Visit note: coastal monitoring service, new buoys

The service runs measuring stations off several ports and assembles its own equipment in a quayside depot. It wants a moored discus buoy for waves, weather and water quality, 30 a year. Build cost should stay under EUR 30,000 each, without instruments.

**Handling**
- At most 3.2 m across afloat. It goes to the quay on an ordinary lorry, load width 2.5 m, in pieces if need be.
- At most 1,100 kg. At recovery the crane also lifts up to 550 kg of mooring; allow double for snatch.
- Service boats come alongside. Two years between dockings.

**Sea**
- Mooring pull 6.4 kN, from any side. Their shackle has a 22 mm pin and a 31 mm jaw.
- Gusts of 50 m/s, water from 0 to 28 °C; the depot is at 20 °C.
- It must right itself when knocked flat, and float with any one compartment flooded.
- It must follow waves with periods from 3 s up.

**Instruments**
- Wind measured at least 3.5 m above the sea. The monitor fits a 34 mm post. Its direction must agree with the wave sensor's compass within 3 degrees after anything has been off and on again.
- Four water probes: 75 mm housings with 85 mm end caps, 550 mm long, up to 3.4 kg, measuring at least 0.6 m down. One person changes a probe at sea by hand, lifting no more than 15 kg.
- A yellow flashing light seen at 3 nautical miles, and a good radar echo.

**Power**
- 12 V, 13 W at most, 5 W on average. Two weeks without sun. In winter, count on 1.5 hours of full sun a day.

## Design

## What the sea, the crane and the winter ask

The mooring pulls with 6.4 kN, and the hull has to push back. At recovery the crane holds at most 1,100 + 550 kg. Doubled for snatch and shared by two sling legs, that is 16.2 kN a leg; I design for 16.5 kN.

At 50 m/s the air presses with 1.53 kPa. Mast, reflector and head have about 0.59 m² of drag area, so they take 0.9 kN at 1.85 m above the mast's foot: 1.7 kN·m.

An average of 5 W is 10 Ah a day, so two weeks without sun take 140 Ah.

## A disc that travels in two halves

A 3 s wave is 14 m long. A hull 2.8 m across spans a fifth of that and stays inside the 3.2 m limit. With 5.4 m² of waterplane (55 kN/m) and about 4 t of hull and entrained water, it heaves at 2π√(4,000/55,000) = 1.7 s, below the shortest wave.

A single laminated hull would need a large mould and much handwork, and wouldn't fit the lorry. A steel hull would need bulkheads to survive a leak. I choose foam-filled polyethylene floats in two equal halves, each about 1.4 m by 2.8 m, round a central instrument cylinder. The floats displace about 3 m³. That carries 3 t with the cylinder flooded, against some 1.6 t of buoy and mooring pull.

The floats are rotationally moulded with 9 mm walls. A whole half is larger than the ovens I can count on, so each is welded from two deck and two bilge mouldings. Four moulds then serve 60 mouldings each a year. The process asks for draft, 16 mm edge radii and no long thin cores, so the ways for the rods are cored from both ends. Eight rubber fender segments take the service boats.

## Holding plastic that shrinks and creeps

Four M16 stays press the floats up against two aluminium feet under the cylinder's collar. Four more rods clamp tie plates across the seam. Plain tight rods would go slack: 0.88 m of polyethylene shrinks about 3 mm over 20 K, while a rod under 4 kN stretches about 0.1 mm. Each rod therefore has a rubber spring, squeezed from 63 to 50 mm for 4 kN; cold water leaves about 3 kN. In a lift, the floats with their panels and probes, an estimated 450 kg, doubled, pull with 8.8 kN against 12 kN from four cold stays.

Mouldings vary by 1%, or 10 mm at the tie rods. So solid plugs are welded into the ways, and each welded half is drilled in one jig.

## The cylinder as backbone

The cylinder is 700 mm across and 1,460 mm high, with a 5 mm wall in 5052 aluminium. Steel of that thickness would add about 80 kg. It carries the load from keel to floats and puts the wave sensor on the axis at the waterline. Its plates are cut by laser, rolled where needed and welded, which needs jigs but no dies at 30 a year. The lid sits on a 10 mm O-ring squeezed by 2.4 mm, under 16 M10 studs. The studs are sealed in for good, so opening the lid works no aluminium thread. A relief valve opens at 0.1 bar.

## Mast beside the lid

A mast on the lid would have to come off for every battery change. I stand it 620 mm off centre on a welded bracket and accept a slight list. The tube is 100 by 5 mm in 6061. At its foot, 1.7 kN·m over a section modulus of 33,800 mm³ gives 50 MPa, about half of what the welded zone yields at. The leads' 25 mm outlet, 215 mm higher, raises it to about 56 MPa on the net section, but no weld softens the tube there. The propeller's axis is 3,866 mm above the rim line, and the sea lies about 200 mm below that line.

Pins and a key let mast, head, rack, wave sensor and wind monitor go on one way only.

The lifting lugs stand opposite the mast. Afloat, the crane's wire passes the sensor ring by 510 + 620 − 444 = 686 mm.

## Keel, ballast and the mooring's pivots

Three cast-iron discs of 43 kg hang 2.1 m below the rim line. Lying flat, they right the buoy with 130 × 9.81 × 2.1 = 2.7 kN·m, against about 0.5 kN·m from mast and head. Concrete would need three times the volume.

The keel is a painted steel tube, 139.7 by 6 mm. If the mooring pulls square to it, 6.4 kN at 0.93 m below the fins gives 74 MPa. Phenolic pads and bushes part the steel from the aluminium, and zinc anodes guard both.

Nothing is driven. The hull turns on a bought swivel and tilts on a bought shackle of the customer's size. The shackle's pin runs in a hard, renewable bush, so the welded lug doesn't wear.

## Probes that one person can lift

Each probe hangs from a pole in a well through the float. A plastic plate covers the well, a steel one with a handle lies on it, and three M6 screws hold both. Pole, plates, clamps and probe weigh about 9 kg. Probes fixed under the hull would be lighter, but would need a diver or a crane. Rubber tips steady the pole against the well's wall.

## Power and wiring

Four 45 W panels give 4 × 2.6 A × 1.5 h = 15.6 Ah. Slope and charging losses leave about 12.5 Ah for a need of 10; three panels would leave 9.4 Ah. Four 62 Ah lead-acid batteries hold 248 Ah. With one lost and 80% of the rest usable, 149 Ah remain. Lithium would save weight, but costs more, and here the weight sits low. The lead-acid cells' gas goes by hose to a valve in the lid.

Batteries and electronics stand in one rack that lifts out. Leads cross the deck in clips to connectors on the lid, inside a guard ring. Mast leads run inside the tube. Under the lid the inner leads hang in slack loops, and a lanyard goes taut before any of them. The lantern, instruments, regulator and connectors are bought.

## Building it and opening it again

The cylinder's collar is welded and machined first, then welded to the shell; the whole is painted and leak-tested. The float halves slide in from each side, and the stays draw them up. Fenders and panels follow, then the wired rack, lid, guard and mast. Probe holders go in from above. Keel, ballast and anodes are added at the quay.

## Check against the brief

- **Width:** met, 2.8 m over the fenders against 3.2. **Boats alongside:** to be tested on the fenders. **Lorry:** met with the halves off, each 1.4 m wide against 2.5.
- **Mass:** not shown yet; 925 kg is specified, but the parts may add up to about 1,000 kg, close to the limit of 1,100. They have to be summed with wall tolerance, welds and paint, and the first buoy weighed.
- **Recovery:** 16.2 kN a leg against 16.5 kN designed for; the welded lugs are to be load-tested. Setting the buoy down safely is missed until it has a cradle.
- **Mooring pull:** 74 MPa in the keel tube from any side, against a yield of 235; fatigue at the fins' lower ends has to be worked out, and the welds are to be tested. The 22 mm pin and 31 mm jaw fit.
- **Gusts:** 50 MPa at the mast's foot from wind alone; the waves' rocking, and the fatigue it causes at foot and outlet, must still be added. The welded bracket is to be tested.
- **Cold:** new springs give 12 kN against 8.8 in a level lift; the stays' uneven load in a leaning one is still to be calculated, and creep is to be tested. Water at 28 °C raises the clamping to about 4.4 kN a rod.
- **Righting and wave following:** to be tested.
- **Flooding:** met by buoyancy, 3 t against 1.6 t with the cylinder flooded.
- **Wind height:** met, 3.9 m against 3.5 with the mooring pulling fully. The monitor's post is 34 mm across, as asked.
- **Wind direction:** play adds up to about 1.3 degrees of the 3 (foot 0.3, head 0.2, rack and sensor 0.2, monitor 0.55); the welding jigs' error and the steel keel's pull on the compass are to be tested.
- **Probes:** met, with measuring windows 0.69 m down against 0.6, and a lift of about 9 kg against 15.
- **Light:** met by a 4-mile lantern, except in the narrow shadows of the instruments beside it, which are to be tested; if they hide the light, the lantern must stand higher. **Radar echo:** missed; the reflector has only upright plates, which lose the echo when the buoy tilts. It needs level plates to close its corners, which the model lacks, and then a test.
- **Power:** for two weeks without sun, four new batteries give 248 × 0.8 = 198 Ah against 140, before losses to cold and ageing, which have to be deducted; with one lost, to be tested in the cold. The winter balance is to be tested. The 13 W is 1.1 A on a 7.5 A fuse.
- **Two years between dockings:** to be tested on anodes and bush.
- **Cost:** not costed; quotes have to show before release that it stays under EUR 30,000. Four shared moulds, laser-cut plate and lead-acid batteries serve it.

Weak spots: the floats depend on long plastic welds. The probes hang below the hull, so a cradle has to clear them, or they come out first. With its keel on, the buoy can't stand without a cradle, and a tonne that topples on quay or deck can crush someone. No buoy is released until a cradle that keeps it upright, though it comes down leaning by about 30 degrees from lugs on one side, has been designed, load-tested and supplied with it. Still to be worked out are where it bears on floats and keel, how it catches the leaning keel and brings the buoy upright, and how wide it must stand on a rolling deck. The model doesn't have this cradle yet.

design.py (build123d, millimetres) builds the pieces and their assembly, and ends with product, the parts list, where each made piece names the folder of its shop programs. Part 1 of 4:

FILE: design.py
"""Moored discus buoy for waves, weather and water quality."""

from functools import cache
from math import asin, atan, atan2, copysign, cos, degrees, hypot, radians, sin, sqrt, tan

from build123d import *


# Heights count from the rim line, at the fender's upper edge. The floats' seam is the plane x = 0.

# Floats: two deck floats on two bilge floats make each half of the hull
HULL_D, FLOAT_R, WALL, EDGE_R, DRAFT = 2800, 1382, 9, 16, 1
JOINT_Z = -15  # four mouldings meet behind the fender and between the panels, as a whole half outgrows the oven
SEAM_X, BORE_R = 2, 356
BAND_TOP, SHOULDER_R, SHOULDER_Z, HUB_R, HUB_Z = 65, 1312, 160, 560, 440
CHINE_Z, BILGE_R, BILGE_Z, BOTTOM_Z = -135, 1290, -225, -440  # the underside
DECK_FALL = (HUB_Z - SHOULDER_Z) / (SHOULDER_R - HUB_R)
APEX_Z = HUB_Z + HUB_R * DECK_FALL
FLANK_TURNS, FLANK_ARC, BACK_R, BACK_SLOPE = (-21, 17), 24, 655, 40  # the flanks blend a panel's flat seat into the cone, clear of its corners
POCKET_R, POCKET_D, POCKET_Z, POCKET_ANGLE = 1080, 305, 168, 71
WELL_ANGLES = (0, POCKET_ANGLE)  # the left float's pocket is blind
WELL_D, WELL_SCREW_R = 190, 128
RECESS_W, TIE_BACK, TIE_TOP, SLOT_Z, TIE_PLATE = 250, 925, 210, 330, (220, 100)
STEP_W, STEP_Z = 380, 388  # the inner recess widens above a step
TIE_BOTTOM, TIE_X, TIE_Y, TIE_T, TIE_ROD = -260, 72, 1030, 8, 630
STAY_R, STAY_ANGLE, STAY_ROD, ROD_END, ROD_BORE = 480, 45, 1090, 28, 18  # the bores' play takes the jig's 0.3 and the floats' 1.7 for 20 K
STAY_WAY, TIE_WAY, WAY_DRAFT = 80, 50, 2.5  # the rods' ways are cored from both ends, each core under 3 diameters deep
# Mouldings vary by 1% from lot to lot; those of one hull come from one lot. No moulded face places a rod: solid plugs are welded into the ways' mouths,
# and the welded half is drilled in one jig. A stay may so lie 22 off its way's axis and a tie 11.6, where 1% asks for 4.8 and 10.3.
WAY_PLUG_L, WAY_PLAY, ROD_SINK = 50, 1, 1  # a plug's shank enters the narrowest mouth
WAY_SEAT, WAY_SUNK = 30, 1  # its cone seats on the mouth's rounded edge, 0.7 higher or lower for 1%; the groove above takes the weld
ROD_ANODE, PLATE_ANODE = (50, 35), (60, 20)  # zinc on each rod and each lower tie plate, which uses 50 g a year
SPRING_D, SPRING_BORE, SPRING_L, SPRING_SET = 63, 17, 63, 50  # rubber springs, ISO 10069: each clamps with 4 kN, and with 3 kN when cold water has shrunk the floats
SPRING_BITE, SPRING_PLATE_D, SPRING_PLATE_T, PLUNGER_D, PLUNGER_T, PLUNGER_PLAY = 0.3, 80, 6, 140, 40, 1
SEAT_GAP = 12  # the halves slide in on the seat ring, and the stays draw them up; the gap takes their 1% of moulding tolerance
INSERT_D, INSERT_HEAD, INSERT_L, INSERT_TAP, FILL_D, FILL_R = 20, 26, 22, 17, 25, 800
FOAM_GAP = 2  # the foam fills the shell and clings to its wall
CLIP_R, CLIP_TAB, CLIP_T, LEAD_D, LEAD_H, SEAM_LEAD_Y = 525, 14, 2, 7, 5, -36  # the deck leads and their clips
WELL_LEAD_ANGLES = (-5, 60)  # where the probes' leads climb the collar, clear of posts, studs and lifting lugs
FENDER_TOP, FENDER_BOTTOM, FENDER_ROUND = -8, -122, 16
FENDER_SPAN, FENDER_ARC, FENDER_PITCH, FENDER_SCREW_Z, FENDER_SEAT_R = 45, 44.9, 15, -70, 1391  # segments and their screws
FENDER_BUSH_D, FENDER_BUSH_HEAD, FENDER_BUSH_L, FENDER_GRIP = 9, 22, 10, 8.4  # the bush squeezes the rubber by 15%

# Solar panels
PANEL_ANGLE, PANEL_R, PANEL_Z, PANEL_SLOPE = 30, 970, 258, 19.5
PANEL_ANGLES = (-PANEL_ANGLE, PANEL_ANGLE)
FRAME, FRAME_WINDOW, FRAME_T, GASKET_WINDOW, GASKET_T, LAMINATE_T, PANEL_PITCH = 600, 524, 3, 486, 2, 4, 281
PANEL_HOLE = 14  # panel and frame float on their bushes, by 2.5 mm each way; the deck moves 1.3 between winter and summer
BUFFER_L, BUFFER_T, BUFFER_HOLE = 60, 5, 28  # a black block round the screw in the middle of each side
CELLS, CELL_PITCH, CELL_GAP = (9, 4), (53, 120), 3
JUNCTION, LEAD_Y = (16, 40, 10), 70

# Probe holders
COVER_D, COVER_T, SPIDER_T, POLE_D, POLE_WALL, POLE_L, POLE_X = 280, 10, 5, 33.7, 3.2, 950, 49
PROBE_D, PROBE_L, PROBE_X, PROBE_TOP, LEAD_X = 75, 550, -27, -600, -62
CLAMP_T, CLAMP_GAP, CLAMP_W, CLAMP_SCREW_X, CLAMP_SCREW_L, CLAMP_LEVELS = 30, 4, 48, 21, 130, (-690, -900)
CLAMP_SPRING, CLAMP_SET, CLAMP_WASHER = (20, 8.5, 20), 16, (8.4, 24, 2)  # ISO 10069 and 7093: 1.4 kN from 4 mm of squeeze, of which cold and the acetal's creep take 0.4
PROBE_CAP_D, PROBE_CAP_L = 85, PROBE_TOP - CLAMP_LEVELS[0] - CLAMP_T / 2  # a probe hangs on the upper clamp by its end cap
SPIDER_ARM, STEADY_D, STEADY_T, STEADY_Z, STEADY_PLAY, KEY_D, KEY_L, CAP_GRIP = 54, 168, 8, -360, 0.8, 6, 60, 0.5
SHOE_D, SHOE_T, SHOE_SCREW_R = 197, 10, 60
WELL_TURN, BREATHER_R, BREATHER_ANGLE = 30, 70, -65
HANDLE_D, HANDLE_W, HANDLE_H, HANDLE_BEND, HANDLE_X = 10, 120, 50, 20, -35

# Instrument cylinder
CYL_D, CYL_WALL, CYL_H, FLANGE_TOP = 700, 5, 1460, 557
THICK, PLATE = 20, 10
COLLAR_Z, FACED, SPIGOT_D = 300, 2, 656  # the collar is welded and faced by itself, then butt-welded to the shell
EAR_TOP = FLANGE_TOP + FACED
FLANGE_Z = EAR_TOP - THICK
FLOOR_Z = FLANGE_TOP - CYL_H
FLOOR_TOP = FLOOR_Z + THICK
COLLAR_D, SKIRT_H, LID_BOLT_R, LID_BOLTS = 880, 40, 400, 16
MOUTH_D, EAR_R, EAR_W, RACK_SCREW_R, FLOOR_D, SEAT_D, SEAT_LOBE = 640, 268, 64, 290, 820, 860, 105
ORING_D, ORING_CORD, ORING_GROOVE, ORING_DEEP = 710, 10, 13.5, 7.6
HOOP_ARC, HOOP_VENT, HOOP_VENT_ANGLE = 359.9, 4, 160  # root gaps and vents of welded rings
TOW_EYE, RIB_W = (95, 110), 75  # the lug's outline and the ribs
DECK_FOOT_X, DECK_FOOT_LOBE = 130, 65  # the floats carry the cylinder by two feet under its collar
DECK_FOOT_TOP = HUB_Z + THICK
# Both lifting lugs lie opposite the mast, in the planes of their 2 m sling legs, which rise outside the guard ring. The crane's wire passes
# the sensor ring by 0.69 m afloat; in the air the buoy hangs with its mast leaning away, and the gap is 2.1 m.
LIFT_X, LIFT_Y, LIFT_EYE_R, LIFT_HOLE, LIFT_TILT, SLING_L = 155, 510, 32, 22, 30, 2000  # for 3.25 t shackles
LIFT_Z = DECK_FOOT_TOP + LIFT_EYE_R
LIFT_ROOT = sqrt((CYL_D / 2) ** 2 - (LIFT_X - THICK / 2) ** 2)
SKIRT_ARC = 180 - degrees(asin((LIFT_X + THICK / 2) / (COLLAR_D / 2 - CYL_WALL)))  # the skirt's three lengths butt on the lifting lugs
SHORT_SKIRT_ARC = 2 * degrees(asin((LIFT_X - THICK / 2) / (COLLAR_D / 2)))
STUD_L, STUD_DEEP = 55, 18  # studs are sealed in for good, so that no thread in aluminium is undone at sea
INDEX_D, INDEX_L, INDEX_PLAY_D = 6, 16, 6.2  # pins that let head, rack and wave sensor go on one way only
SOLE_Z, FRAME_FLAT_Y = 340, 265  # a ring frame inside the shell backs the mast's bracket and the tow lug

# Lid and guard
LID_TOP, LID_BORE = FLANGE_TOP + PLATE, 660
DOME_T, DOME_H, DOME_FLAT_R, DOME_FOOT_R, DOME_BRIM_R, DOME_KNUCKLE, DOME_ROOT = 4, 84, 250, 334, 362, 30, 12
DOME_TOP = LID_TOP + DOME_H + DOME_T
PORT_R, PORT_D, PORT_STEP, COAX_X, COAX_Y, PLUG_Z, PLUG_TAIL = 185, 16.5, 22.5, 35, 90, 36, 38  # the ports' pattern
LID_HANDLE_D, LID_HANDLE_W, LID_HANDLE_H, LID_HANDLE_BEND = 12, 160, 56, 30
# A 0.7 m lanyard ties the lid to the rack, and is taut before any lead or hose. For service the lid is turned over toward +x,
# and nutted down by its rim on the two studs there, clear of the mouth and with every inner lead still plugged.
EYE_D, EYE_HOLE, EYE_T = 40, 26, 6  # the lid's eye is the same as that under the head's arm
GUARD_R, GUARD_Z, GUARD_TUBE, GUARD_WALL, GUARD_BASE_T = 499, 705, 32, 2.5, 6
POSTS, POST_W, POST_T, POST_FOOT_R = 8, 50, 8, 428
GUARD_PAD_T, GUARD_PAD_ARC, GUARD_HOLE, GUARD_BUSH_T = 3, 30, 14, 2  # pads and bushes keep the steel guard off the aluminium, and the lid drains between the pads
GUARD_BASE_BORE = 2 * LID_BOLT_R - 40
GUARD_BASE_TOP = LID_TOP + GUARD_PAD_T + GUARD_BASE_T
POST_LEAN = degrees(atan2(GUARD_R - POST_FOOT_R, GUARD_Z - GUARD_BASE_TOP))
POST_L = round(hypot(GUARD_R - POST_FOOT_R, GUARD_Z - GUARD_BASE_TOP) - GUARD_TUBE / 2 - 0.35, 1)

# Mast
MAST_Y, MAST_D, MAST_WALL, MAST_TOP = 620, 100, 5, 2745
SHELF_W, WEB_ANGLE, SOLE_L, FOOT_D, FOOT_T, FOOT_BOLT_R, PIN_R = 236, 9, 280, 200, 15, 78, 84
PIN_D, PIN_PLAY_D = 8, 8.2  # with the index pins and the wind key, the dowel lines the wind monitor up with the compass
MAST_Z = HUB_Z + FOOT_T
OUTLET_Z, OUTLET_ANGLE, OUTLET_D = 655, 240, 25
REFLECTOR_Z, REFLECTOR_H, REFLECTOR_R, REFLECTOR_T, REFLECTOR_TURN, REFLECTOR_CORNER = 2195, 300, 190, 3, 22.5, 8
WRAP, WRAP_FLAT, WRAP_BOLT_X, WRAP_BOLT_Y = 75, 8, 78, 110  # the reflector's saddles and bolts
WING_Z = MAST_D / 2 * cos(radians(WRAP)) - WRAP_FLAT * sin(radians(WRAP)) - 2 * REFLECTOR_T * (1 - cos(radians(WRAP)))
TAPE_Z, TAPE_H = 2450, 210
NECK_H, NECK_D, NECK_SPIGOT, COUPLING_D, COUPLING_T, COUPLING_BOLT_R = 57, 64, 20, 124, 14, 50
HUB_H, HUB_ROOT_D, HUB_TIP_D, SOCKET, PILOT_D, PILOT_H, LEAD_BORE = 55, 78, 66, 35, 50, 4, 42
COUPLING_Z = MAST_TOP + NECK_H

HEAD_D, HEAD_WALL, CAP_Z = 60, 3, 3600
RING_R, RING_Z, RING_TUBE, RING_WALL = 430, 3553, 28, 2
ARM_D, ARM_WALL, ARM_R, ARM_RISE, ARM_WAY, ARM_EYE_AT, PLATFORM_T = 35, 2.5, 235, 45, 25, 85, 6
WIND_ARM, PROBE_ARM, LANTERN_ARM, WHIP_ANGLE = 90, 210, 330, 280
ARM_ROOT_Z = RING_Z - ARM_R * tan(radians(ARM_RISE))
ARM_L = (RING_Z - PLATFORM_T / 2 - ARM_ROOT_Z) / sin(radians(ARM_RISE))
PLATFORM_TOP = RING_Z + PLATFORM_T / 2
SHIELD_R, VENT_R, WHIP_R, LANTERN_AT, LANTERN_BOLT_R, LANTERN_TAP = 372, 276, 396, (352, 38), 42, 15
STUB_D, STUB_WALL, STUB_H = 34, 3, 120  # one-inch pipe, the usual seat of a wind monitor
WIND_KEY, WIND_NOTCH = (8, 6, 90), (6.2, 92)  # the key enters the notch at the monitor's zero
MAST_PLUG_D, MAST_PLUG_L, MAST_PLUG_NOSE, BUNG_BORE, BUNG_L = 12, 30, 6, 17, 25
TNC_THREAD, TNC_PITCH, TNC_NECK, TNC_L, TNC_PLUG_D, TNC_PLUG_L = 11.1, 25.4 / 28, 4, 12, 15, 34  # the antennas' sockets: TNC, IEC 61169-17, 7/16-28 UNEF
VANE_Z, VANE_HEADING, PROPELLER_D, PROPELLER_PITCH = 310, -10, 140, 300
VANE_BEARINGS, SHAFT_BEARINGS, SET_SCREW_Z = (210, 255), (32, 77), 98

# Keel and mooring
PAD_T, KEEL_T, KEEL_ARM_W, KEEL_BOLT = 5, 12, 150, (377, 46)
BUSH_HOLE, BUSH_FLANGE, DRAIN_PITCH = 20, 3, 74
KEEL_D, KEEL_WALL, KEEL_END, FIN_T, FIN_H, FIN_R = 139.7, 6, -2190, 10, 420, 360
KEEL_TOP = FLOOR_Z - PAD_T - KEEL_T
BALLAST_D, BALLAST_T, BALLAST_BORE, BALLAST_TOP, BALLAST_DISCS, BALLAST_BOLT_R, BALLAST_DRAFT = 450, 45, 172, -2030, 3, 130, 1
CAP_D = 166  # leaves a ledge of 13 round the tube, for a 6 mm fillet
CAP_T, LUG_T, LUG_DROP, SHACKLE_PIN, SHACKLE_JAW, SHACKLE_EAR, SHACKLE_REACH, SWIVEL_L = 20, 25, 60, 22, 31, 19, 76, 192
LUG_R, LUG_BORE, LUG_SINK, WEAR_BORE, WEAR_GRIP = 45, 40, 0.5, SHACKLE_PIN + 0.5, 0.06  # a hard bush takes the bolt's wear; it is renewed when 5 mm are gone
PIN_Z = KEEL_END - CAP_T - LUG_DROP
JAW_Z = PIN_Z - SHACKLE_REACH
RIM_Z = SWIVEL_L - JAW_Z
ANODE_PITCH, ANODE_LAND, FIN_ANODE, FLOOR_ANODE_R = 90, 10, (135, -140), 260

# Batteries and rack
BATTERY, BATTERY_AT, TERMINAL_AT, TERMINAL_H = (260, 168, 175), (131, 85), (95, 50), 8
TERMINAL_TAP, FUSE_H, LUG_H, NIPPLE, MANIFOLD_D, MANIFOLD_H = 10, 30, 12, (60, -40, 12), 44, 24
NIPPLE_D, HOSE_D, HOSE_BORE, HOSE_SOCKET_D, HOSE_GRIP, UNION_L = 8, 6, 4, 6.1, 11, 34  # nylon hose 6 x 4; a reducing union joins it to each battery's vent
TRAY, TRAY_T, TRAY_H, TRAY_RELIEF = (526, 342), 3, 30, 12
STRAP_L, STRAP_W, STRAP_T, STRAP_Y, STRAP_ROD, BLIND_TAP = 420, 40, 8, 194, 215, 12
CARRIER_L, CARRIER_T, CARRIER_Z = 480, 12, FLOOR_TOP + 70  # the batteries stand in the rack, and are hoisted out with it
TRAY_Z = CARRIER_Z + CARRIER_T
BATTERY_Z = TRAY_Z + TRAY_T
LEG_XY, LEG, GUIDE, GUIDE_WALL, GUIDE_H, RACK_T, SENSOR_Z, SENSOR_PITCH = 200, 20, 32, 3, 60, 10, -260, 140
LEG_Z = FLOOR_TOP + 20
RACK_ANGLES, RACK_EYE_R, RACK_EYE_ANGLE, RACK_EYE_SHANK = (65, 115, 245, 295), 268, 35, 25
PANEL_MID_Z, PANEL_H, RACK_PANEL_T, PANEL_BOLT_Y = 240, 480, 5, 210
BOX, BOX_Y, BOX_WALL, BOX_FLOOR, BOX_LID_T, BOX_BOSS = (220, 160, 60), 70, 6, 3, 8, (98, 68)
GLAND_PITCH, GLAND_Z, BOARD, BOARD_Z, BOARD_T, SOCKET_Y = 27, 48, (180, 116), 12, 1.6, 50
SOCKET_H = (12, 7)  # of the power board's and the logger board's sockets
BOARD_HOLES = [(x * GLAND_PITCH, y) for x in (-2.5, 0.5, 2.5) for y in (-SOCKET_Y, SOCKET_Y)]
WIRE_SLOT_X = LEG_XY + LEG / 2 - GLAND_Z
# Entries of the power box and the logger box, along the top (1) and bottom (-1): only leads that stay on the rack have glands, the others plugs
BOX_GLANDS = ({1: (3,), -1: (-1, 0, 1)}, {-1: (-3, -1, 0, 1)})
BOX_SOCKETS = ({1: {**dict.fromkeys((-3, -2, -1, 0), "Panel"), 1: "Switch", 2: "Lantern"}, -1: dict.fromkeys((-3, -2, 2, 3), "Battery")},
               {1: {**dict.fromkeys((-3, -2, -1, 0, 3), "Probe"), 1: "Wind", 2: "Service"}, -1: {-2: "Leak"}})
# Poles, and the angle from the main key to the coding key: a plug enters only the sockets of its own kind, which are wired alike
BOX_CODES = {"Panel": (2, 40), "Switch": (2, 160), "Battery": (2, 280), "Lantern": (3, 80), "Leak": (3, 240), "Probe": (4, 120), "Wind": (5, 200), "Service": (6, 320)}
CODE_D, CODE_L, CODE_PLAY, CODE_KEYS, CODE_KEY_H, POLE_PIN_D, POLE_PIN_R, POLE_PIN_L = 11, 8, 0.2, (2.6, 1.4), 1, 1.5, 3.2, 5
SOCKET_SHANK, SOCKET_HEX, SOCKET_NOSE, BOX_PLUG_L, LOOP_Y, LINK_Y = 10, 4, 12, 54, -380, -260
UNIT_Y = -160
UNITS = {"regulator": (0, (150, 56, 34)), "modem": (70, (140, 80, 40)), "barometer": (-110, (70, 50, 30))}
DESICCANT_AT, LEAK_AT, LEAK_L, LEAK_STEM = (0, 150), (0, -193), 60, 30

# Standard parts: across flats, head height, nut height, locking nut height, washer outside and thickness, pitch
THREAD = {3: (5.5, 2, 2.4, 4, 7, 0.5, 0.5), 4: (7, 2.8, 3.2, 5, 9, 0.8, 0.7), 6: (10, 4, 5.2, 7, 12, 1.6, 1),
          8: (13, 5.3, 6.8, 9.2, 16, 1.6, 1.25), 10: (16, 6.4, 8.4, 11.4, 20, 2, 1.5), 12: (18, 7.5, 10.8, 14.4, 24, 2.5, 1.75),
          16: (24, 10, 14.8, 19.6, 30, 3, 2), 20: (30, 12.5, 18, 24, 37, 3, 2.5)}
CLEAR = {4: 4.5, 6: 6.6, 8: 9, 10: 11, 12: 13.5, 16: 17.5, 20: 21}  # clearance holes, ISO 273: medium, and fine for M20
WASHER_T = {d: row[5] for d, row in THREAD.items()}
LOW = (Align.CENTER, Align.CENTER, Align.MIN)
HIGH = (Align.CENTER, Align.CENTER, Align.MAX)
FLIP = Rot(180, 0, 0)
CUT = Mode.SUBTRACT


def tg(angle):
    return tan(radians(angle))


def polar(r, angle, z=0):
    return Vector(r * cos(radians(angle)), r * sin(radians(angle)), z)


def turn(angle):
    return Rot(0, 0, angle)


def round_about(count, start=0):
    return [turn(start + 360 * k / count) for k in range(count)]


def corners(x, y):
    return [(x, y), (-x, y), (-x, -y), (x, -y)]


def deck_z(r):
    return APEX_Z - r * DECK_FALL


# Patterns that several pieces share
HALVES = round_about(2)
PANEL_SEATS = [turn(a) * Pos(PANEL_R, 0, PANEL_Z) * Rot(0, PANEL_SLOPE, 0) for a in PANEL_ANGLES]
PANEL_HOLES = [(i * PANEL_PITCH, j * PANEL_PITCH) for i in (-1, 0, 1) for j in (-1, 0, 1) if i or j]
WELL_SEATS = [turn(a) * Pos(POCKET_R, 0, POCKET_Z) * turn(WELL_TURN) for a in WELL_ANGLES]
WELL_HOLES = [polar(WELL_SCREW_R, a) for a in (0, 120, 240)]
FENDER_ANGLES = [FENDER_SPAN * (k - 1.5) for k in range(4)]
FENDER_SCREWS = [turn(k * FENDER_PITCH) * Pos(FENDER_SEAT_R, 0, FENDER_SCREW_Z) * Rot(0, 90, 0) for k in (-1, 0, 1)]
BAND_R = FLOAT_R - 2 * (JOINT_Z - FENDER_SCREW_Z) / (JOINT_Z - CHINE_Z)
CLIP_SEATS = [turn(a) * Pos(CLIP_R, y, HUB_Z) for a, y in zip((*PANEL_ANGLES, WELL_ANGLES[0], WELL_LEAD_ANGLES[1]), (0, 0, SEAM_LEAD_Y, 0))]
DECK_INSERTS = [s * Pos(h) for s in PANEL_SEATS for h in PANEL_HOLES] + [s * Pos(0, -CLIP_TAB) for s in CLIP_SEATS]
WELL_INSERTS = [s * Pos(h) for s in WELL_SEATS for h in WELL_HOLES]  # one well spans two mouldings, so these are drilled in the welded half
BILGE_INSERTS = [turn(a) * s * Pos(0, 0, BAND_R - FENDER_SEAT_R) for a in FENDER_ANGLES for s in FENDER_SCREWS]
MOULDINGS = {"Right bilge": (-1, 1), "Left bilge": (-1, -1), "Right deck": (1, 1), "Left deck": (1, -1)}
TIES = [(TIE_X, -TIE_Y), (TIE_X, TIE_Y)]
STAYS = [polar(STAY_R, a) for a in (-STAY_ANGLE, STAY_ANGLE)]
LID_HOLES = [polar(LID_BOLT_R, (k + 0.5) * 360 / LID_BOLTS) for k in range(LID_BOLTS)]
RACK_HOLES = [polar(RACK_SCREW_R, a) for a in RACK_ANGLES]
RACK_EYES = [t * Pos(RACK_EYE_R, 0) for t in round_about(2, RACK_EYE_ANGLE)]
RACK_INDEX, HEAD_INDEX, SENSOR_INDEX = polar(RACK_SCREW_R + 6, RACK_ANGLES[0] + 4), Vector(COUPLING_BOLT_R + 2, 0), Vector(75, 45)
SHOE_HOLES = [Vector(0, 0), polar(SHOE_SCREW_R, 120), polar(SHOE_SCREW_R, 240)]
KEEL_HOLES = [(t * Pos(KEEL_BOLT[0], side * KEEL_BOLT[1])).position for t in round_about(4) for side in (-1, 1)]
BALLAST_HOLES = [polar(BALLAST_BOLT_R, 45 + 90 * k) for k in range(4)]
FOOT_HOLES = [polar(FOOT_BOLT_R, 30 + 60 * k) for k in range(6)]
PIN_HOLE = polar(PIN_R, 180)
COUPLING_HOLES = [polar(COUPLING_BOLT_R, 45 + 90 * k) for k in range(4)]
LANTERN_HOLES = [polar(LANTERN_BOLT_R, 120 * k) for k in range(3)]
ANODE_HOLES = [(0, -ANODE_PITCH / 2), (0, ANODE_PITCH / 2)]
FLOOR_ANODES = [t * Pos(FLOOR_ANODE_R, 0) * FLIP for t in round_about(2, 45)]
STRAP_HOLES = corners(BATTERY_AT[0], STRAP_Y)
LEGS = corners(LEG_XY, LEG_XY)
MANIFOLD_INLETS = corners(10, 10)
# Ports in the lid, by their place on its circle
PORT_SLOT = {"well 0": 0, "panel 1": 1, "well 1": 2, "lantern": 3, "wind": 4, "air probe": 5, "panel 2": 7, "well 2": 8, "panel 3": 9,
             "well 3": 11, "panel 0": 15, "air hose": 6, "gas": 10, "switch": 12, "relief": 13, "purge": 14}
PORTS = {name: turn(slot * PORT_STEP) * Pos(PORT_R, 0, DOME_TOP) for name, slot in PORT_SLOT.items()}
PORTS |= {"whip": Pos(COAX_X, COAX_Y, DOME_TOP) * turn(90), "satellite": Pos(-COAX_X, COAX_Y, DOME_TOP) * turn(90), "service": Pos(0, -COAX_Y, DOME_TOP)}
# The socket of each instrument on the mast: TNC for the antennas' feeders, M8 for the others
FEEDERS = ("whip", "satellite")
SOCKETS = {"lantern": turn(196) * Pos(60, 0, 19) * Rot(0, 90, 0), "air probe": turn(160) * Pos(13, 0, 19) * Rot(0, 90, 0),
           "whip": turn(90) * Pos(9, 0, 12) * Rot(0, 90, 0), "satellite": Pos(0, 0, PILOT_H + 1) * FLIP, "wind": Pos(0, 0, 130) * FLIP}


# Features that several pieces share
@cache
def blind_thread(d, depth):
    """A tapped hole down from z = 0, with its core hole and the drill's point."""
    core = round(d - THREAD[d][6], 1) / 2
    with BuildPart() as p:
        with BuildSketch(Plane.XZ):
            Polygon((0, 0), (0, -depth - 2.5 - core / tg(59)), (core, -depth - 2.5), (core, -depth), (d / 2, -depth), (d / 2, 0), align=None)
        revolve(axis=Axis.Z)
    return p.part


def turned(*profile, axis=Axis.Z):
    """A round body from its half section in the XZ plane."""
    with BuildPart() as p:
        with BuildSketch(Plane.XZ):
            Polygon(*profile, align=None)
        revolve(axis=axis)
    return p.part


def tube(d, wall, length):
    with BuildPart() as p:
        with BuildSketch():
            Circle(d / 2)
            Circle(d / 2 - wall, mode=CUT)
        extrude(amount=length)
    return p.part


def ring_plate(outside, inside, thickness, holes, hole_d):
    with BuildPart() as p:
        with BuildSketch():
            Circle(outside / 2)
            Circle(inside / 2, mode=CUT)
            with Locations(holes):
                Circle(hole_d / 2, mode=CUT)
        extrude(amount=thickness)
    return p.part


def half_ring(*sizes):
    """Two of these close round a tube whatever its tolerance, and are butt-welded."""
    with BuildPart() as p:
        add(ring_plate(*sizes))
        split(bisect_by=Plane.ZX, keep=Keep.TOP)
    return p.part


def hoop(radius, d, wall):
    """A rolled tube ring, butt-welded at +x, with a vent in its underside."""
    with BuildPart() as p:
        with BuildSketch(Plane.XZ), Locations((radius, 0)):
            Circle(d / 2)
            Circle(d / 2 - wall, mode=CUT)
        revolve(axis=Axis.Z, revolution_arc=HOOP_ARC)
        with Locations(polar(radius, HOOP_VENT_ANGLE)):
            Cylinder(HOOP_VENT / 2, d, align=HIGH, mode=CUT)
    return p.part


# Floats
@cache
def scoop(width, length, inset):
    """A drafted pocket up from z = 0: round, or running along +y."""
    grow = inset * (1 - tg(2))
    with BuildPart() as p:
        with BuildSketch(Plane.XY.offset(-inset)):
            if length:
                with Locations((0, length / 2)):
                    RectangleRounded(width + 2 * grow, length + 2 * grow, 30 + grow)
            else:
                Circle(width / 2 + grow)
        extrude(amount=260, taper=-2)
        fillet(p.faces().sort_by(Axis.Z)[0].edges(), 10 + inset)
    return p.part


@cache
def facet(inset):
    """What comes off the conical deck for a panel's flat seat and its sloping back."""
    with BuildPart() as p:
        with Locations(Pos(PANEL_R, 0, PANEL_Z) * Rot(0, PANEL_SLOPE, 0) * Pos(0, 0, -inset)):
            Box(1200, 1600, 300, align=LOW)
        split(bisect_by=Plane(Pos(BACK_R, 0, PANEL_Z + (PANEL_R - BACK_R) * tg(PANEL_SLOPE)) * Rot(0, BACK_SLOPE, 0)).offset(-inset))
    return p.part


def sharp_edges(part):
    beside = {}
    for face in part.faces():
        for edge in face.edges():
            beside.setdefault(edge, []).append(face)
    return [e for e, f in beside.items() if len(f) == 2 and f[0].normal_at(e @ 0.5).get_angle(f[1].normal_at(e @ 0.5)) > 35]


def rod_ways(way, side):
    """Mouth, length and place of a moulding's two ways; each place stands on the joint face, with z into the moulding."""
    ways = ((TIE_WAY, (TIE_X, side * TIE_Y), TIE_TOP if way > 0 else TIE_BOTTOM), (STAY_WAY, polar(STAY_R, side * STAY_ANGLE), HUB_Z if way > 0 else BOTTOM_Z))
    return [(d, abs(face - JOINT_Z), Pos(at) * Pos(0, 0, JOINT_Z) * Rot(90 - 90 * way, 0, 0) * turn(180 + 45 * side)) for d, at, face in ways]


@cache
def float_body(way, side, inset=0):
    """A deck float (way 1) or bilge float (way -1), right (side 1) or left, as a solid; with inset, the room inside its wall."""
    rim = ([(FLOAT_R - 2, BAND_TOP), (SHOULDER_R, SHOULDER_Z), (HUB_R, HUB_Z), (BORE_R - 50, HUB_Z)] if way > 0 else
           [(FLOAT_R - 2, CHINE_Z), (BILGE_R, BILGE_Z), (HUB_R, BOTTOM_Z), (BORE_R - 50, BOTTOM_Z)])
    joint = Pos(0, 0, JOINT_Z) * Rot(90 - 90 * way, 0, 0)
    panel, wells = side * PANEL_ANGLE, [a for a in WELL_ANGLES if a * side >= 0]
    through = [(2 * BORE_R, (0, 0)), *[(WELL_D, polar(POCKET_R, a)) for a in wells]]
    with BuildPart() as p:
        with BuildSketch(Plane.XZ.rotated((0, 0, 180))) as section:
            Polygon(*[(BORE_R - 50, JOINT_Z), (FLOAT_R, JOINT_Z), *rim][::way], align=None)
            fillet([v for v in section.vertices() if v.X > BORE_R and abs(v.Y - JOINT_Z) > 1], 20)
            if inset:
                offset(amount=-inset, kind=Kind.INTERSECTION)
        revolve(axis=Axis.Z)
        split(bisect_by=Plane(Pos(SEAM_X, 0, JOINT_Z) * Rot(0, 90 + way * DRAFT / 2, 0)).offset(inset))
        split(bisect_by=Plane.ZX.offset(side * inset), keep=Keep.TOP if side > 0 else Keep.BOTTOM)
        if way > 0:
            with Locations(turn(panel)):
                add(facet(inset), mode=CUT)
            flank = degrees(atan(DECK_FALL / cos(radians(FLANK_ARC / 2))))
            for a in FLANK_TURNS:
                split(bisect_by=Plane(Pos(0, 0, APEX_Z) * turn(panel + side * a) * Rot(0, flank, 0)).offset(-inset), keep=Keep.BOTTOM)
            with Locations([turn(a) * Pos(POCKET_R, 0, POCKET_Z) for a in (0, side * POCKET_ANGLE)]):
                add(scoop(POCKET_D, 0, inset), mode=CUT)
            with Locations(turn(90 - 90 * side) * Pos(0, BORE_R / 2, STEP_Z)):
                add(scoop(STEP_W, 640, inset), mode=CUT)
        recesses = [Pos(0, TIE_BACK, TIE_TOP), Pos(0, BORE_R - 100, SLOT_Z)] if way > 0 else [Pos(0, TIE_BACK, TIE_BOTTOM) * Rot(0, 180, 0)]
        with Locations([turn(90 - 90 * side) * r for r in recesses]):
            add(scoop(RECESS_W, 640, inset), mode=CUT)
        for d, at in through:
            with Locations(Pos(at) * joint * turn(180 + 45 * side)):
                Cone(d / 2 + inset, d / 2 + inset + 500 * tg(DRAFT), 500, align=LOW, mode=CUT)
        for d, length, at in rod_ways(way, side):
            mouth = d / 2 + inset
            with Locations(at):
                add(turned((0, 0), (mouth, 0), (mouth - length / 2 * tg(WAY_DRAFT), length / 2), (mouth, length), (0, length)), mode=CUT)
        fillet(sharp_edges(p.part), EDGE_R - inset + (1.2 if inset else 0))  # the powder gathers in the corners
    return p.part


def inserts_of(way, side):
    return [at for at in (DECK_INSERTS if way > 0 else BILGE_INSERTS) if at.position.Y * side > 0]


def well_inserts_of(way, side):
    return [at for at in WELL_INSERTS if way > 0 and at.position.Y * side > 0]


def fill_port(way, side):
    return Pos(polar(FILL_R, side * STAY_ANGLE, JOINT_Z)) * Rot(90 + 90 * way, 0, 0)


def insert_seat():
    """A countersunk hole down from z = 0."""
    sink = (INSERT_HEAD - INSERT_D) / 2
    return turned((0, 1), (INSERT_HEAD / 2 + 1, 1), (INSERT_D / 2, -sink), (INSERT_D / 2, -INSERT_L), (0, -INSERT_L))


def float_shell(way, side):
    with BuildPart() as p:
        add(float_body(way, side))
        add(float_body(way, side, WALL), mode=CUT)
        with Locations(inserts_of(way, side) + well_inserts_of(way, side)):
            add(insert_seat(), mode=CUT)
        with Locations(fill_port(way, side)):
            Cylinder(FILL_D / 2, 2 * WALL, align=HIGH, mode=CUT)
    return p.part


def foam_core(way, side):
    with BuildPart() as p:
        add(float_body(way, side, WALL + FOAM_GAP))
        with Locations(inserts_of(way, side) + well_inserts_of(way, side)):
            Cylinder(INSERT_D / 2, INSERT_L, align=HIGH, mode=CUT)
    return p.part


def make_right_deck_float():
    return float_shell(1, 1)


def make_left_deck_float():
    return float_shell(1, -1)


def make_right_bilge_float():
    return float_shell(-1, 1)


def make_left_bilge_float():
    return float_shell(-1, -1)


def make_fill_plug():
    return turned((0, -WALL), (FILL_D / 2 - 1, -WALL), (FILL_D / 2, 1 - WALL), (FILL_D / 2, 0), (0, 0))


def make_insert():
    """A closed polyethylene boss round a stainless nut. It is spun into its countersink until both melt, which also seals the hole."""
    sink = (INSERT_HEAD - INSERT_D) / 2
    return turned((3, 0), (INSERT_HEAD / 2, 0), (INSERT_D / 2, -sink), (INSERT_D / 2, -INSERT_L), (0, -INSERT_L), (0, -INSERT_TAP), (3, -INSERT_TAP))


def make_fender():
    with BuildPart() as p:
        with BuildSketch(Plane.XZ.rotated((0, 0, -FENDER_ARC / 2))) as section:
            low_r = FLOAT_R - 2 * (JOINT_Z - FENDER_BOTTOM) / (JOINT_Z - CHINE_Z)
            Polygon((low_r, FENDER_BOTTOM), (HULL_D / 2, FENDER_BOTTOM), (HULL_D / 2, FENDER_TOP), (FLOAT_R, FENDER_TOP), (FLOAT_R, JOINT_Z), align=None)
            fillet(section.vertices().group_by(Axis.X)[-1], FENDER_ROUND)
        revolve(axis=Axis.Z, revolution_arc=FENDER_ARC)
        with Locations(FENDER_SCREWS):
            Cylinder(FENDER_BUSH_HEAD / 2 + 1, 20, align=LOW, mode=CUT)
            Cylinder(FENDER_BUSH_D / 2 + 0.25, 20, align=HIGH, mode=CUT)
    return p.part


FENDER_BUSH_SECTION = [(3.25, 0), (FENDER_BUSH_D / 2 - 0.3, 0), (FENDER_BUSH_D / 2, 0.3), (FENDER_BUSH_D / 2, FENDER_GRIP),
                       (FENDER_BUSH_HEAD / 2, FENDER_GRIP), (FENDER_BUSH_HEAD / 2, FENDER_BUSH_L), (3.25, FENDER_BUSH_L)]


def make_fender_bush():
    return turned(*FENDER_BUSH_SECTION)


def make_cable_clip():
    """A rubber-lined P-clip; the lead runs along x."""
    with BuildPart() as p:
        with BuildSketch(Plane.YZ):
            Rectangle(CLIP_TAB + 7, CLIP_T, align=(Align.MAX, Align.MIN))
            with Locations((0, LEAD_H)):
                Circle(LEAD_H)
                Circle(LEAD_D / 2, mode=CUT)
        extrude(amount=7.5, both=True)
        with Locations((0, -CLIP_TAB)):
            Hole(3.2)
    return p.part


def make_tie_plate():
    with BuildPart() as p:
        with BuildSketch():
            RectangleRounded(*TIE_PLATE, 20)
            with GridLocations(2 * TIE_X, 0, 2, 1):
                Circle(CLEAR[16] / 2, mode=CUT)
        extrude(amount=TIE_T)
        Hole(4)  # tapped for the anode
    return p.part


def way_plug_section(mouth):
    seat_r = mouth / 2 + EDGE_R * (tg(45 - WAY_DRAFT / 2) - cos(radians(WAY_SEAT)))
    seat_z = WAY_SUNK - EDGE_R * (1 - sin(radians(WAY_SEAT)))
    shank, head = round(mouth - WAY_PLAY - 2 * (WAY_PLUG_L + WAY_SUNK) * tg(WAY_DRAFT), 1) / 2, mouth / 2 + 2.5
    cone = [(r, seat_z + (r - seat_r) / tg(WAY_SEAT)) for r in (shank, head)]
    return [(0, -WAY_PLUG_L), (shank - 1, -WAY_PLUG_L), (shank, 1 - WAY_PLUG_L), *cone, (head, 0), (0, 0)]


def way_plug(mouth):
    """Welded in solid, and drilled with its half. It takes the side load to the rod beside its plate."""
    with BuildPart() as p:
        add(turned(*way_plug_section(mouth)))
        CounterSinkHole(ROD_BORE / 2, ROD_BORE / 2 + ROD_SINK, counter_sink_angle=90)
    return p.part


def make_tie_plug():
    return way_plug(TIE_WAY)


def make_stay_plug():
    return way_plug(STAY_WAY)


PLUNGER_SECTION = [(ROD_BORE / 2, -PLUNGER_T), (PLUNGER_D / 2 - 2, -PLUNGER_T), (PLUNGER_D / 2, 2 - PLUNGER_T), (PLUNGER_D / 2, 0), (ROD_BORE / 2, 0)]


def make_plunger():
    """Slides in the seat ring, which takes its side load, and presses the float up against the deck foot."""
    return turned(*PLUNGER_SECTION)


def rubber_spring(d, bore, free, length):
    """As set: a fifth shorter than it is sold, and bulged."""
    bulge = d / 2 * (free / length) ** 0.75
    low, high = -SPRING_BITE, length + SPRING_BITE
    with BuildPart() as p:
        with BuildSketch(Plane.XZ):
            with BuildLine():
                Polyline((d / 2, high), (bore / 2, high), (bore / 2, low), (d / 2, low))
                ThreePointArc((d / 2, low), (bulge, length / 2), (d / 2, high))
            make_face()
        revolve(axis=Axis.Z)
    return p.part


def make_rubber_spring():
    return rubber_spring(SPRING_D, SPRING_BORE, SPRING_L, SPRING_SET)


def make_rod_anode():
    """Jammed against the rod's lower nut; it guards rod, nut, washer and spring plate."""
    flats, height = ROD_ANODE
    with BuildPart() as p:
        with BuildSketch():
            RegularPolygon(flats / 2, 6, major_radius=False)
        extrude(amount=height)
        chamfer(p.edges().group_by(Axis.Z)[-1], 3)
        Hole(8)
    return p.part


def make_plate_anode():
    """The springs part a lower tie plate from its rods, so it has an anode of its own."""
    d, height = PLATE_ANODE
    with BuildPart() as p:
        Cone(d / 2, d / 2 - 3, height, align=LOW)
        with Locations((0, 0, height)):
            CounterBoreHole(4.5, 9, height - ANODE_LAND)
    return p.part


def make_spring_plate():
    return tube(SPRING_PLATE_D, (SPRING_PLATE_D - CLEAR[16]) / 2, SPRING_PLATE_T)


# Solar panels
def make_solar_panel():
    with BuildPart() as p:
        with BuildSketch():
            RectangleRounded(FRAME - 4, FRAME - 4, 8)
            with Locations(PANEL_HOLES):
                Circle(PANEL_HOLE / 2, mode=CUT)
        extrude(amount=LAMINATE_T)
        with Locations((0, 0, LAMINATE_T)), GridLocations(*CELL_PITCH, *CELLS):
            Box(CELL_PITCH[0] - CELL_GAP, CELL_PITCH[1] - CELL_GAP, 0.3, align=LOW)
        with Locations((-(FRAME + JUNCTION[0]) / 2, LEAD_Y)):
            Box(*JUNCTION, align=LOW)  # potted junction box
            Box(2 * JUNCTION[0], JUNCTION[1], LAMINATE_T, align=(Align.MIN, Align.CENTER, Align.MIN))
    return p.part


def panel_border(window, thickness):
    with BuildPart() as p:
        with BuildSketch():
            RectangleRounded(FRAME, FRAME, 10)
            RectangleRounded(window, window, 6, mode=CUT)
            with Locations(PANEL_HOLES):
                Circle(PANEL_HOLE / 2, mode=CUT)
        extrude(amount=thickness)
    return p.part


def make_panel_gasket():
    """The bushes' heads hold the frame down on it, and squeeze it by 30%."""
    return panel_border(GASKET_WINDOW, GASKET_T)


def make_panel_frame():
    return panel_border(FRAME_WINDOW, FRAME_T)


def make_panel_buffer():
    with BuildPart() as p:
        with BuildSketch():
            RectangleRounded((FRAME - FRAME_WINDOW) / 2, BUFFER_L, 4)
            Circle(BUFFER_HOLE / 2, mode=CUT)
        extrude(amount=BUFFER_T)
    return p.part


# Probe holders
def make_well_cover():
    with BuildPart() as p:
        with BuildSketch():
            Circle(COVER_D / 2)
            with Locations(WELL_HOLES):
                Circle(4, mode=CUT)
            with Locations((POLE_X, 0)):
                Circle(24, mode=CUT)
                Rectangle(48, COVER_D, align=(Align.CENTER, Align.MIN), mode=CUT)  # slips over the pole from the side
            with Locations((LEAD_X, 0), polar(BREATHER_R, BREATHER_ANGLE)):
                Circle(15, mode=CUT)  # the lead's plug passes one, and the well breathes through both
        extrude(amount=COVER_T)
    return p.part


def make_well_spider():
    with BuildPart() as p:
        with BuildSketch():
            with PolarLocations(WELL_SCREW_R / 2 - 5, 3):
                SlotCenterToCenter(WELL_SCREW_R - 20, SPIDER_ARM)
            with Locations(WELL_HOLES):
                Circle(CLEAR[6] / 2, mode=CUT)
            with Locations((POLE_X, 0)):
                Circle(5, mode=CUT)
        extrude(amount=SPIDER_T)
    return p.part


def handle(d, width, height, bend, splay=0):
    """A bent rod whose legs stand this far apart, and lean outward by splay."""
    top = width / 2 + height * tg(splay)
    with BuildPart() as p:
        with BuildLine(Plane.XZ) as path:
            FilletPolyline((-width / 2, 0), (-top, height), (top, height), (width / 2, 0), radius=bend)
        with BuildSketch(Plane(Pos(-width / 2, 0) * Rot(0, -splay, 0))):
            Circle(d / 2)
        sweep(path=path.line)
    return p.part


def make_well_handle():
    return handle(HANDLE_D, HANDLE_W, HANDLE_H, HANDLE_BEND)


KEY_LEVELS = [z - COVER_T + POLE_L for z in CLAMP_LEVELS]


def make_probe_pole():
    with BuildPart() as p:
        add(tube(POLE_D, POLE_WALL, POLE_L))
        with Locations([Pos(0, 0, z) * Rot(90, 0, 0) for z in KEY_LEVELS]):
            Hole(KEY_D / 2)
    return p.part


def make_pole_cap():
    """Covers the pole's sawn end, and lets it drain."""
    r = POLE_D / 2 - POLE_WALL + CAP_GRIP
    ribs = [point for z in (4, 9, 14) for point in ((r - 1.5, z - 1), (r, z - 1), (r, z + 1), (r - 1.5, z + 3))]
    return turned((3, -5), (POLE_D / 2 - 3, -5), (POLE_D / 2, -2), (POLE_D / 2, 0), (r - 1.5, 0), *ribs, (r - 4, 17), (r - 4, 0), (3, 0))


def three_arms(d, thickness, screw_d):
    with BuildPart() as p:
        with BuildSketch():
            with PolarLocations(d / 2 - 5, 3):
                SlotCenterToCenter(d - 20, SPIDER_ARM)
            Circle(d / 2, mode=Mode.INTERSECT)
            with Locations((POLE_X + STEADY_PLAY / 2, 0)):
                Circle((POLE_D + STEADY_PLAY) / 2, mode=CUT)
            with Locations(SHOE_HOLES):
                Circle(screw_d / 2, mode=CUT)
        extrude(amount=thickness)
    return p.part


def make_pole_steady():
    """Backs the shoe, and stays 11 clear of the well; the pole is welded against one side of its hole."""
    return three_arms(STEADY_D, STEADY_T, 6)


def make_steady_shoe():
    """Its rubber tips bear on the well's wall and take the probe's drag; they flex past the floats' joint and past fouling."""
    return three_arms(SHOE_D, SHOE_T, FENDER_BUSH_D + 1)


CLAMP_ENDS = (PROBE_X - PROBE_D / 2 - 6, POLE_X + 24)
CLAMP_HEAD = Pos(CLAMP_SCREW_X, CLAMP_W) * Rot(-90, 0, 0)
KEY_HOLE_D, KEY_HOLE_L = KEY_D + 0.2, KEY_L / 2 + 2


def make_probe_clamp():
    """Half a twin clamp: one sprung through-screw draws it and its like onto probe and pole. A cross pin keys both to the pole."""
    with BuildPart() as p:
        with BuildSketch():
            with Locations((CLAMP_ENDS[0], CLAMP_GAP / 2)):
                Rectangle(CLAMP_ENDS[1] - CLAMP_ENDS[0], CLAMP_W - CLAMP_GAP / 2, align=Align.MIN)
            with Locations((PROBE_X, 0)):
                Circle(PROBE_D / 2, mode=CUT)
            with Locations((POLE_X, 0)):
                Circle(POLE_D / 2, mode=CUT)
        extrude(amount=CLAMP_T / 2, both=True)
        with Locations(CLAMP_HEAD):
            Hole(CLEAR[8] / 2)
        with Locations(Pos(POLE_X, 0) * Rot(-90, 0, 0)):
            add(turned((0, 0), (KEY_HOLE_D / 2, 0), (KEY_HOLE_D / 2, KEY_HOLE_L), (0, KEY_HOLE_L + KEY_HOLE_D / 2 / tg(59))), mode=CUT)
    return p.part


def make_clamp_spring():
    return rubber_spring(*CLAMP_SPRING, CLAMP_SET)


def make_clamp_washer():
    bore, d, thickness = CLAMP_WASHER
    return tube(d, (d - bore) / 2, thickness)


def probe(nose_d, slots):
    """A probe in a 75 mm housing, down from its connector and end cap; its cell stands in a slotted guard."""
    with BuildPart() as p:
        add(turned((0, 0), (0, -PROBE_L), (nose_d / 2 - 12, -PROBE_L), (nose_d / 2, 12 - PROBE_L), (nose_d / 2, 110 - PROBE_L),
                   (PROBE_D / 2, 125 - PROBE_L), (PROBE_D / 2, -PROBE_CAP_L), (PROBE_CAP_D / 2, -PROBE_CAP_L), (PROBE_CAP_D / 2, -35), (11, -30), (11, 0)))
        for k in range(slots):
            with Locations(Pos(0, 0, 55 - PROBE_L) * turn(180 * k / slots)):
                Box(2 * nose_d, 14, 70, mode=CUT)
    return p.part


def make_current_profiler():
    with BuildPart() as p:
        add(probe(100, 0))
        with Locations([Pos(0, 0, 30 - PROBE_L) * t * Rot(0, 155, 0) for t in round_about(3)]):
            Cylinder(17, 48, align=LOW)
    return p.part


def make_salinity_probe():
    return probe(60, 1)


def make_water_sonde():
    return probe(72, 2)


# Instrument cylinder
def make_shell():
    return tube(CYL_D, CYL_WALL, COLLAR_Z - FLOOR_TOP)


def make_collar_band():
    return tube(CYL_D, CYL_WALL, FLANGE_Z - COLLAR_Z)


def make_floor():
    with BuildPart() as p:
        Cylinder(FLOOR_D / 2, THICK, align=LOW)
        with Locations(KEEL_HOLES):
            Hole(BUSH_HOLE / 2)
        with Locations([a * Pos(h) for a in FLOOR_ANODES for h in ANODE_HOLES]):
            add(blind_thread(8, BLIND_TAP), mode=CUT)
    return p.part


def make_flange():
    """Facing leaves a low spigot for the lid, and the ears that the rack hangs on."""
    with BuildPart() as p:
        with BuildSketch():
            Circle(COLLAR_D / 2)
            Circle(MOUTH_D / 2, mode=CUT)
            with Locations([turn(a) * Pos(EAR_R + EAR_W, 0) for a in RACK_ANGLES]):
                RectangleRounded(2 * EAR_W, EAR_W, 15)
        extrude(amount=THICK)
        with BuildSketch(Plane.XY.offset(THICK)):
            Circle(COLLAR_D / 2)
            Circle(SPIGOT_D / 2, mode=CUT)
        extrude(amount=-FACED, mode=CUT)
        with BuildSketch(Plane.XY.offset(THICK - FACED)):
            Circle((ORING_D + ORING_CORD + ORING_GROOVE) / 2)
            Circle((ORING_D + ORING_CORD - ORING_GROOVE) / 2, mode=CUT)
        extrude(amount=-ORING_DEEP, mode=CUT)
        with Locations(LID_HOLES):
            Hole(5)
        with Locations(RACK_HOLES):
            Hole(4)
        with Locations(RACK_INDEX):
            Hole(INDEX_D / 2)
    return p.part


def skirt(arc):
    with BuildPart() as p:
        with BuildSketch(Plane.XZ.rotated((0, 0, -arc))), Locations((COLLAR_D / 2, 0)):
            Rectangle(CYL_WALL, SKIRT_H, align=(Align.MAX, Align.MIN))
        revolve(axis=Axis.Z, revolution_arc=arc)
    return p.part


def make_skirt():
    return skirt(SKIRT_ARC)


def make_short_skirt():
    return skirt(SHORT_SKIRT_ARC)


def make_seat_ring():
    """Half a ring. It guides the plungers, and catches the floats should a stay part."""
    angles = (STAY_ANGLE, 180 - STAY_ANGLE)
    with BuildPart() as p:
        with BuildSketch():
            Circle(SEAT_D / 2)
            with Locations([turn(a) * Pos(STAY_R - SEAT_LOBE, 0) for a in angles]):
                SlotCenterToCenter(2 * SEAT_LOBE, 2 * SEAT_LOBE)
            Circle(CYL_D / 2, mode=CUT)
            with Locations([polar(STAY_R, a) for a in angles]):
                Circle((PLUNGER_D + PLUNGER_PLAY) / 2, mode=CUT)
        extrude(amount=PLATE)
        split(bisect_by=Plane.ZX, keep=Keep.TOP)
    return p.part

def make_shell_frame():
    """Half a ring frame; batteries and rack pass through it."""
    with BuildSketch() as opening:
        Circle(MOUTH_D / 2)
        Rectangle(CYL_D, 2 * FRAME_FLAT_Y, mode=Mode.INTERSECT)
    with BuildPart() as p:
        Cylinder(CYL_D / 2 - CYL_WALL, PLATE, align=LOW)
        extrude(opening.sketch, amount=PLATE, mode=CUT)
        split(bisect_by=Plane.ZX, keep=Keep.TOP)
    return p.part


def make_deck_foot():
    """Lies on one half's deck above the wall of its bore, with a lobe for each stay, and a tongue that stiffens the lifting lug. The other foot is the same plate turned over."""
    with BuildPart() as p:
        with BuildSketch():
            Circle(COLLAR_D / 2)
            with Locations([turn(a) * Pos(STAY_R - DECK_FOOT_LOBE, 0) for a in (-STAY_ANGLE, STAY_ANGLE)]):
                SlotCenterToCenter(2 * DECK_FOOT_LOBE, 2 * DECK_FOOT_LOBE)
            split(bisect_by=Plane.YZ.offset(DECK_FOOT_X))
            with Locations((LIFT_X, 0)):
                RectangleRounded(2 * (LIFT_X - DECK_FOOT_X), LIFT_Y + THICK, 20, align=(Align.CENTER, Align.MAX))
            Circle(CYL_D / 2, mode=CUT)
            with Locations(STAYS):
                Circle(BUSH_HOLE / 2, mode=CUT)
        extrude(amount=THICK)
    return p.part


def make_lifting_lug():
    """Welded to band, flange and foot, and between the skirt's lengths."""
    reach, height = LIFT_Y - LIFT_ROOT, FLANGE_Z - DECK_FOOT_TOP
    with BuildPart() as p:
        with BuildSketch():
            Polygon((0, 0), (reach, 0), Vector(reach, LIFT_EYE_R) + polar(LIFT_EYE_R, 80), (0.6 * reach, height), (0, height), align=None)
            with Locations((reach, LIFT_EYE_R)):
                Circle(LIFT_EYE_R)
                Circle(LIFT_HOLE / 2, mode=CUT)
        extrude(amount=THICK)
    return p.part


def make_deck_rib():
    with BuildPart() as p:
        Box(RIB_W, FLANGE_Z - DECK_FOOT_TOP, PLATE, align=Align.MIN)
    return p.part


def make_shelf_rib():
    """Stands on the mast's shelf, and runs up behind the skirt to the flange."""
    top = FLANGE_Z - HUB_Z
    waist = top - SKIRT_H - 4
    with BuildPart() as p:
        with BuildSketch():
            Polygon((0, 0), (RIB_W + 25, 0), (RIB_W + 25, waist - 25), (RIB_W, waist), (RIB_W, top), (0, top), align=None)
        extrude(amount=PLATE)
    return p.part


def make_tow_lug():
    with BuildPart() as p:
        with BuildSketch():
            with Locations(TOW_EYE):
                Circle(40)
            Polygon((0, 0), (20, 0), Vector(TOW_EYE) + polar(40, -45), Vector(TOW_EYE) + polar(40, 90), (RIB_W, TOW_EYE[1] + 40),
                    (RIB_W, FLANGE_Z - SOLE_Z), (0, FLANGE_Z - SOLE_Z), align=None)
            with Locations(TOW_EYE):
                Circle(16, mode=CUT)
        extrude(amount=THICK)
    return p.part


def make_mast_shelf():
    with BuildPart() as p:
        with BuildSketch():
            with Locations((0, FOOT_D / 2 + 10)):
                RectangleRounded(SHELF_W, 460, 30, align=(Align.CENTER, Align.MAX))
            with Locations((0, -MAST_Y)):
                Circle(CYL_D / 2, mode=CUT)
            Circle(10, mode=CUT)  # drains the mast
        extrude(amount=THICK)
        with Locations(FOOT_HOLES):
            Hole(6)
        with Locations(PIN_HOLE):
            Hole(PIN_D / 2)
    return p.part


def make_shelf_web():
    depth = HUB_Z - THICK - SOLE_Z - PLATE
    with BuildPart() as p:
        with BuildSketch():
            Polygon((0, 0), (0, -depth), (SOLE_L, -depth), (SOLE_L + 60, -20), (SOLE_L + 60, 0), align=None)
        extrude(amount=PLATE)
    return p.part


def make_shelf_sole():
    """Closes shelf and webs into a box, which drains at its outer end."""
    with BuildPart() as p:
        with BuildSketch():
            Polygon(*[(side * round(y * tg(WEB_ANGLE) + 14), y) for side, y in ((-1, 300), (1, 300), (1, CYL_D / 2 + SOLE_L), (-1, CYL_D / 2 + SOLE_L))], align=None)
            Circle(CYL_D / 2, mode=CUT)
        extrude(amount=PLATE)
    return p.part


def make_o_ring():
    with BuildPart() as p:
        Torus((ORING_D + ORING_CORD) / 2, ORING_CORD / 2)
    return p.part


# Lid and guard
def make_lid_ring():
    return ring_plate(COLLAR_D, LID_BORE, PLATE, LID_HOLES, CLEAR[10])


DOME_PLACE = Pos(0, 0, DOME_TOP - DOME_T) * FLIP
DOME_HOLES = [(DOME_PLACE.inverse() * port).position for port in PORTS.values()]


def dome_line(out):
    """The dome's section, crown first, at this distance outside its inner face."""
    slope = atan2(DOME_H, DOME_FOOT_R - DOME_FLAT_R)
    shift = out * tan(slope / 2)
    line = Wire.make_polygon([(0, -out), (DOME_FLAT_R + shift, -out), (DOME_FOOT_R + shift, DOME_H - out), (DOME_BRIM_R, DOME_H - out)], close=False)
    a, b, c, d = line.vertices().sort_by(Axis.X)
    knuckle, root = (DOME_KNUCKLE + out) * tan(slope / 2), (DOME_ROOT - out) * tan(slope / 2)
    along = Vector(cos(slope), sin(slope))
    return [Vector(a), Vector(b) - Vector(knuckle, 0), Vector(b) + along * knuckle, Vector(c) - along * root, Vector(c) + Vector(root, 0), Vector(d)]


def make_lid_dome():
    with BuildPart() as p:
        with BuildSketch(Plane.XZ):
            with BuildLine():
                for out in (0, DOME_T):
                    a, b, c, d, e, f = dome_line(out)
                    Line(a, b)
                    RadiusArc(b, c, -DOME_KNUCKLE - out)
                    Line(c, d)
                    RadiusArc(d, e, DOME_ROOT - out)
                    Line(e, f)
                Line((0, 0), (0, -DOME_T))
                Line((DOME_BRIM_R, DOME_H), (DOME_BRIM_R, DOME_H - DOME_T))
            make_face()
        revolve(axis=Axis.Z)
        with Locations(DOME_HOLES):
            Hole(PORT_D / 2)
    return p.part


# Both legs of a handle stand square on the middle of the dome's flank
FLANK = (dome_line(DOME_T)[2] + dome_line(DOME_T)[3]) / 2
FLANK_DROP = FLANK.X * (DOME_FOOT_R - DOME_FLAT_R) / DOME_H
HANDLE_R = FLANK.X * cos(asin(LID_HANDLE_W / 2 / FLANK.X))
HANDLE_SPLAY = degrees(asin(LID_HANDLE_W / 2 / hypot(FLANK.X, FLANK_DROP)))
HANDLE_SEAT = Pos(HANDLE_R, 0, DOME_TOP - DOME_T - FLANK.Y) * Rot(0, degrees(atan2(HANDLE_R, FLANK_DROP)), 0) * turn(90)


def make_lid_handle():
    return handle(LID_HANDLE_D, LID_HANDLE_W, LID_HANDLE_H, LID_HANDLE_BEND, HANDLE_SPLAY)


def make_pad_eye():
    with BuildPart() as p:
        with BuildSketch():
            Rectangle(EYE_D, EYE_D / 2, align=(Align.CENTER, Align.MIN))
            with Locations((0, EYE_D / 2)):
                Circle(EYE_D / 2)
                Circle(EYE_HOLE / 2, mode=CUT)
        extrude(amount=EYE_T)
    return p.part


def lid_fitting(top_d, top_h):
    """A sealed fitting on an M16 x 1.5 shank."""
    with BuildPart() as p:
        with BuildSketch():
            RegularPolygon(12, 6, major_radius=False)
        extrude(amount=10)
        Cylinder(top_d / 2, 10 + top_h, align=LOW)
        chamfer(p.edges().group_by(Axis.Z)[-1], 1)
        Cylinder(8, 18, align=HIGH)
    return p.part


def make_bulkhead():
    return lid_fitting(16, 14)


def make_relief_valve():
    return lid_fitting(22, 18)


def make_purge_valve():
    return lid_fitting(12, 16)


def make_gas_valve():
    return lid_fitting(20, 26)


def make_service_cap():
    return turned((8, 10), (11, 10), (11, 27), (9, 29), (0, 29), (0, 24), (8, 24))


def make_main_switch():
    with BuildPart() as p:
        add(lid_fitting(22, 12))
        with Locations((0, 0, 22)):
            Box(30, 7, 12, align=LOW)
    return p.part


def make_plug():
    with BuildPart() as p:
        with Locations((0, 0, 10)):
            Cylinder(12.5, 38, align=LOW)
        fillet(p.edges().group_by(Axis.Z)[-1], 4)
        with Locations(Pos(0, 0, PLUG_Z) * Rot(0, 90, 0)):
            Cone(8, 5.5, PLUG_TAIL, align=LOW)
        with Locations((0, 0, 10)):
            Cylinder(8, 14, align=LOW, mode=CUT)
    return p.part


def make_guard_base():
    return ring_plate(COLLAR_D + 10, GUARD_BASE_BORE, GUARD_BASE_T, LID_HOLES, GUARD_HOLE)


def make_guard_pad():
    """Lies under a post, on the studs to each side of it."""
    with BuildPart() as p:
        with BuildSketch():
            Circle(COLLAR_D / 2)
            Circle(GUARD_BASE_BORE / 2, mode=CUT)
            Polygon((0, 0), polar(COLLAR_D, -GUARD_PAD_ARC / 2), polar(COLLAR_D, GUARD_PAD_ARC / 2), align=None, mode=Mode.INTERSECT)
            with Locations(LID_HOLES[0], LID_HOLES[-1]):
                Circle(CLEAR[10] / 2, mode=CUT)
        extrude(amount=GUARD_PAD_T)
    return p.part


GUARD_BUSH_SECTION = [(5.25, 0.5 - GUARD_BASE_T), (GUARD_HOLE / 2 - 0.6, 0.5 - GUARD_BASE_T), (GUARD_HOLE / 2 - 0.2, 0.9 - GUARD_BASE_T),
                      (GUARD_HOLE / 2 - 0.2, 0), (12, 0), (12, GUARD_BUSH_T), (5.25, GUARD_BUSH_T)]
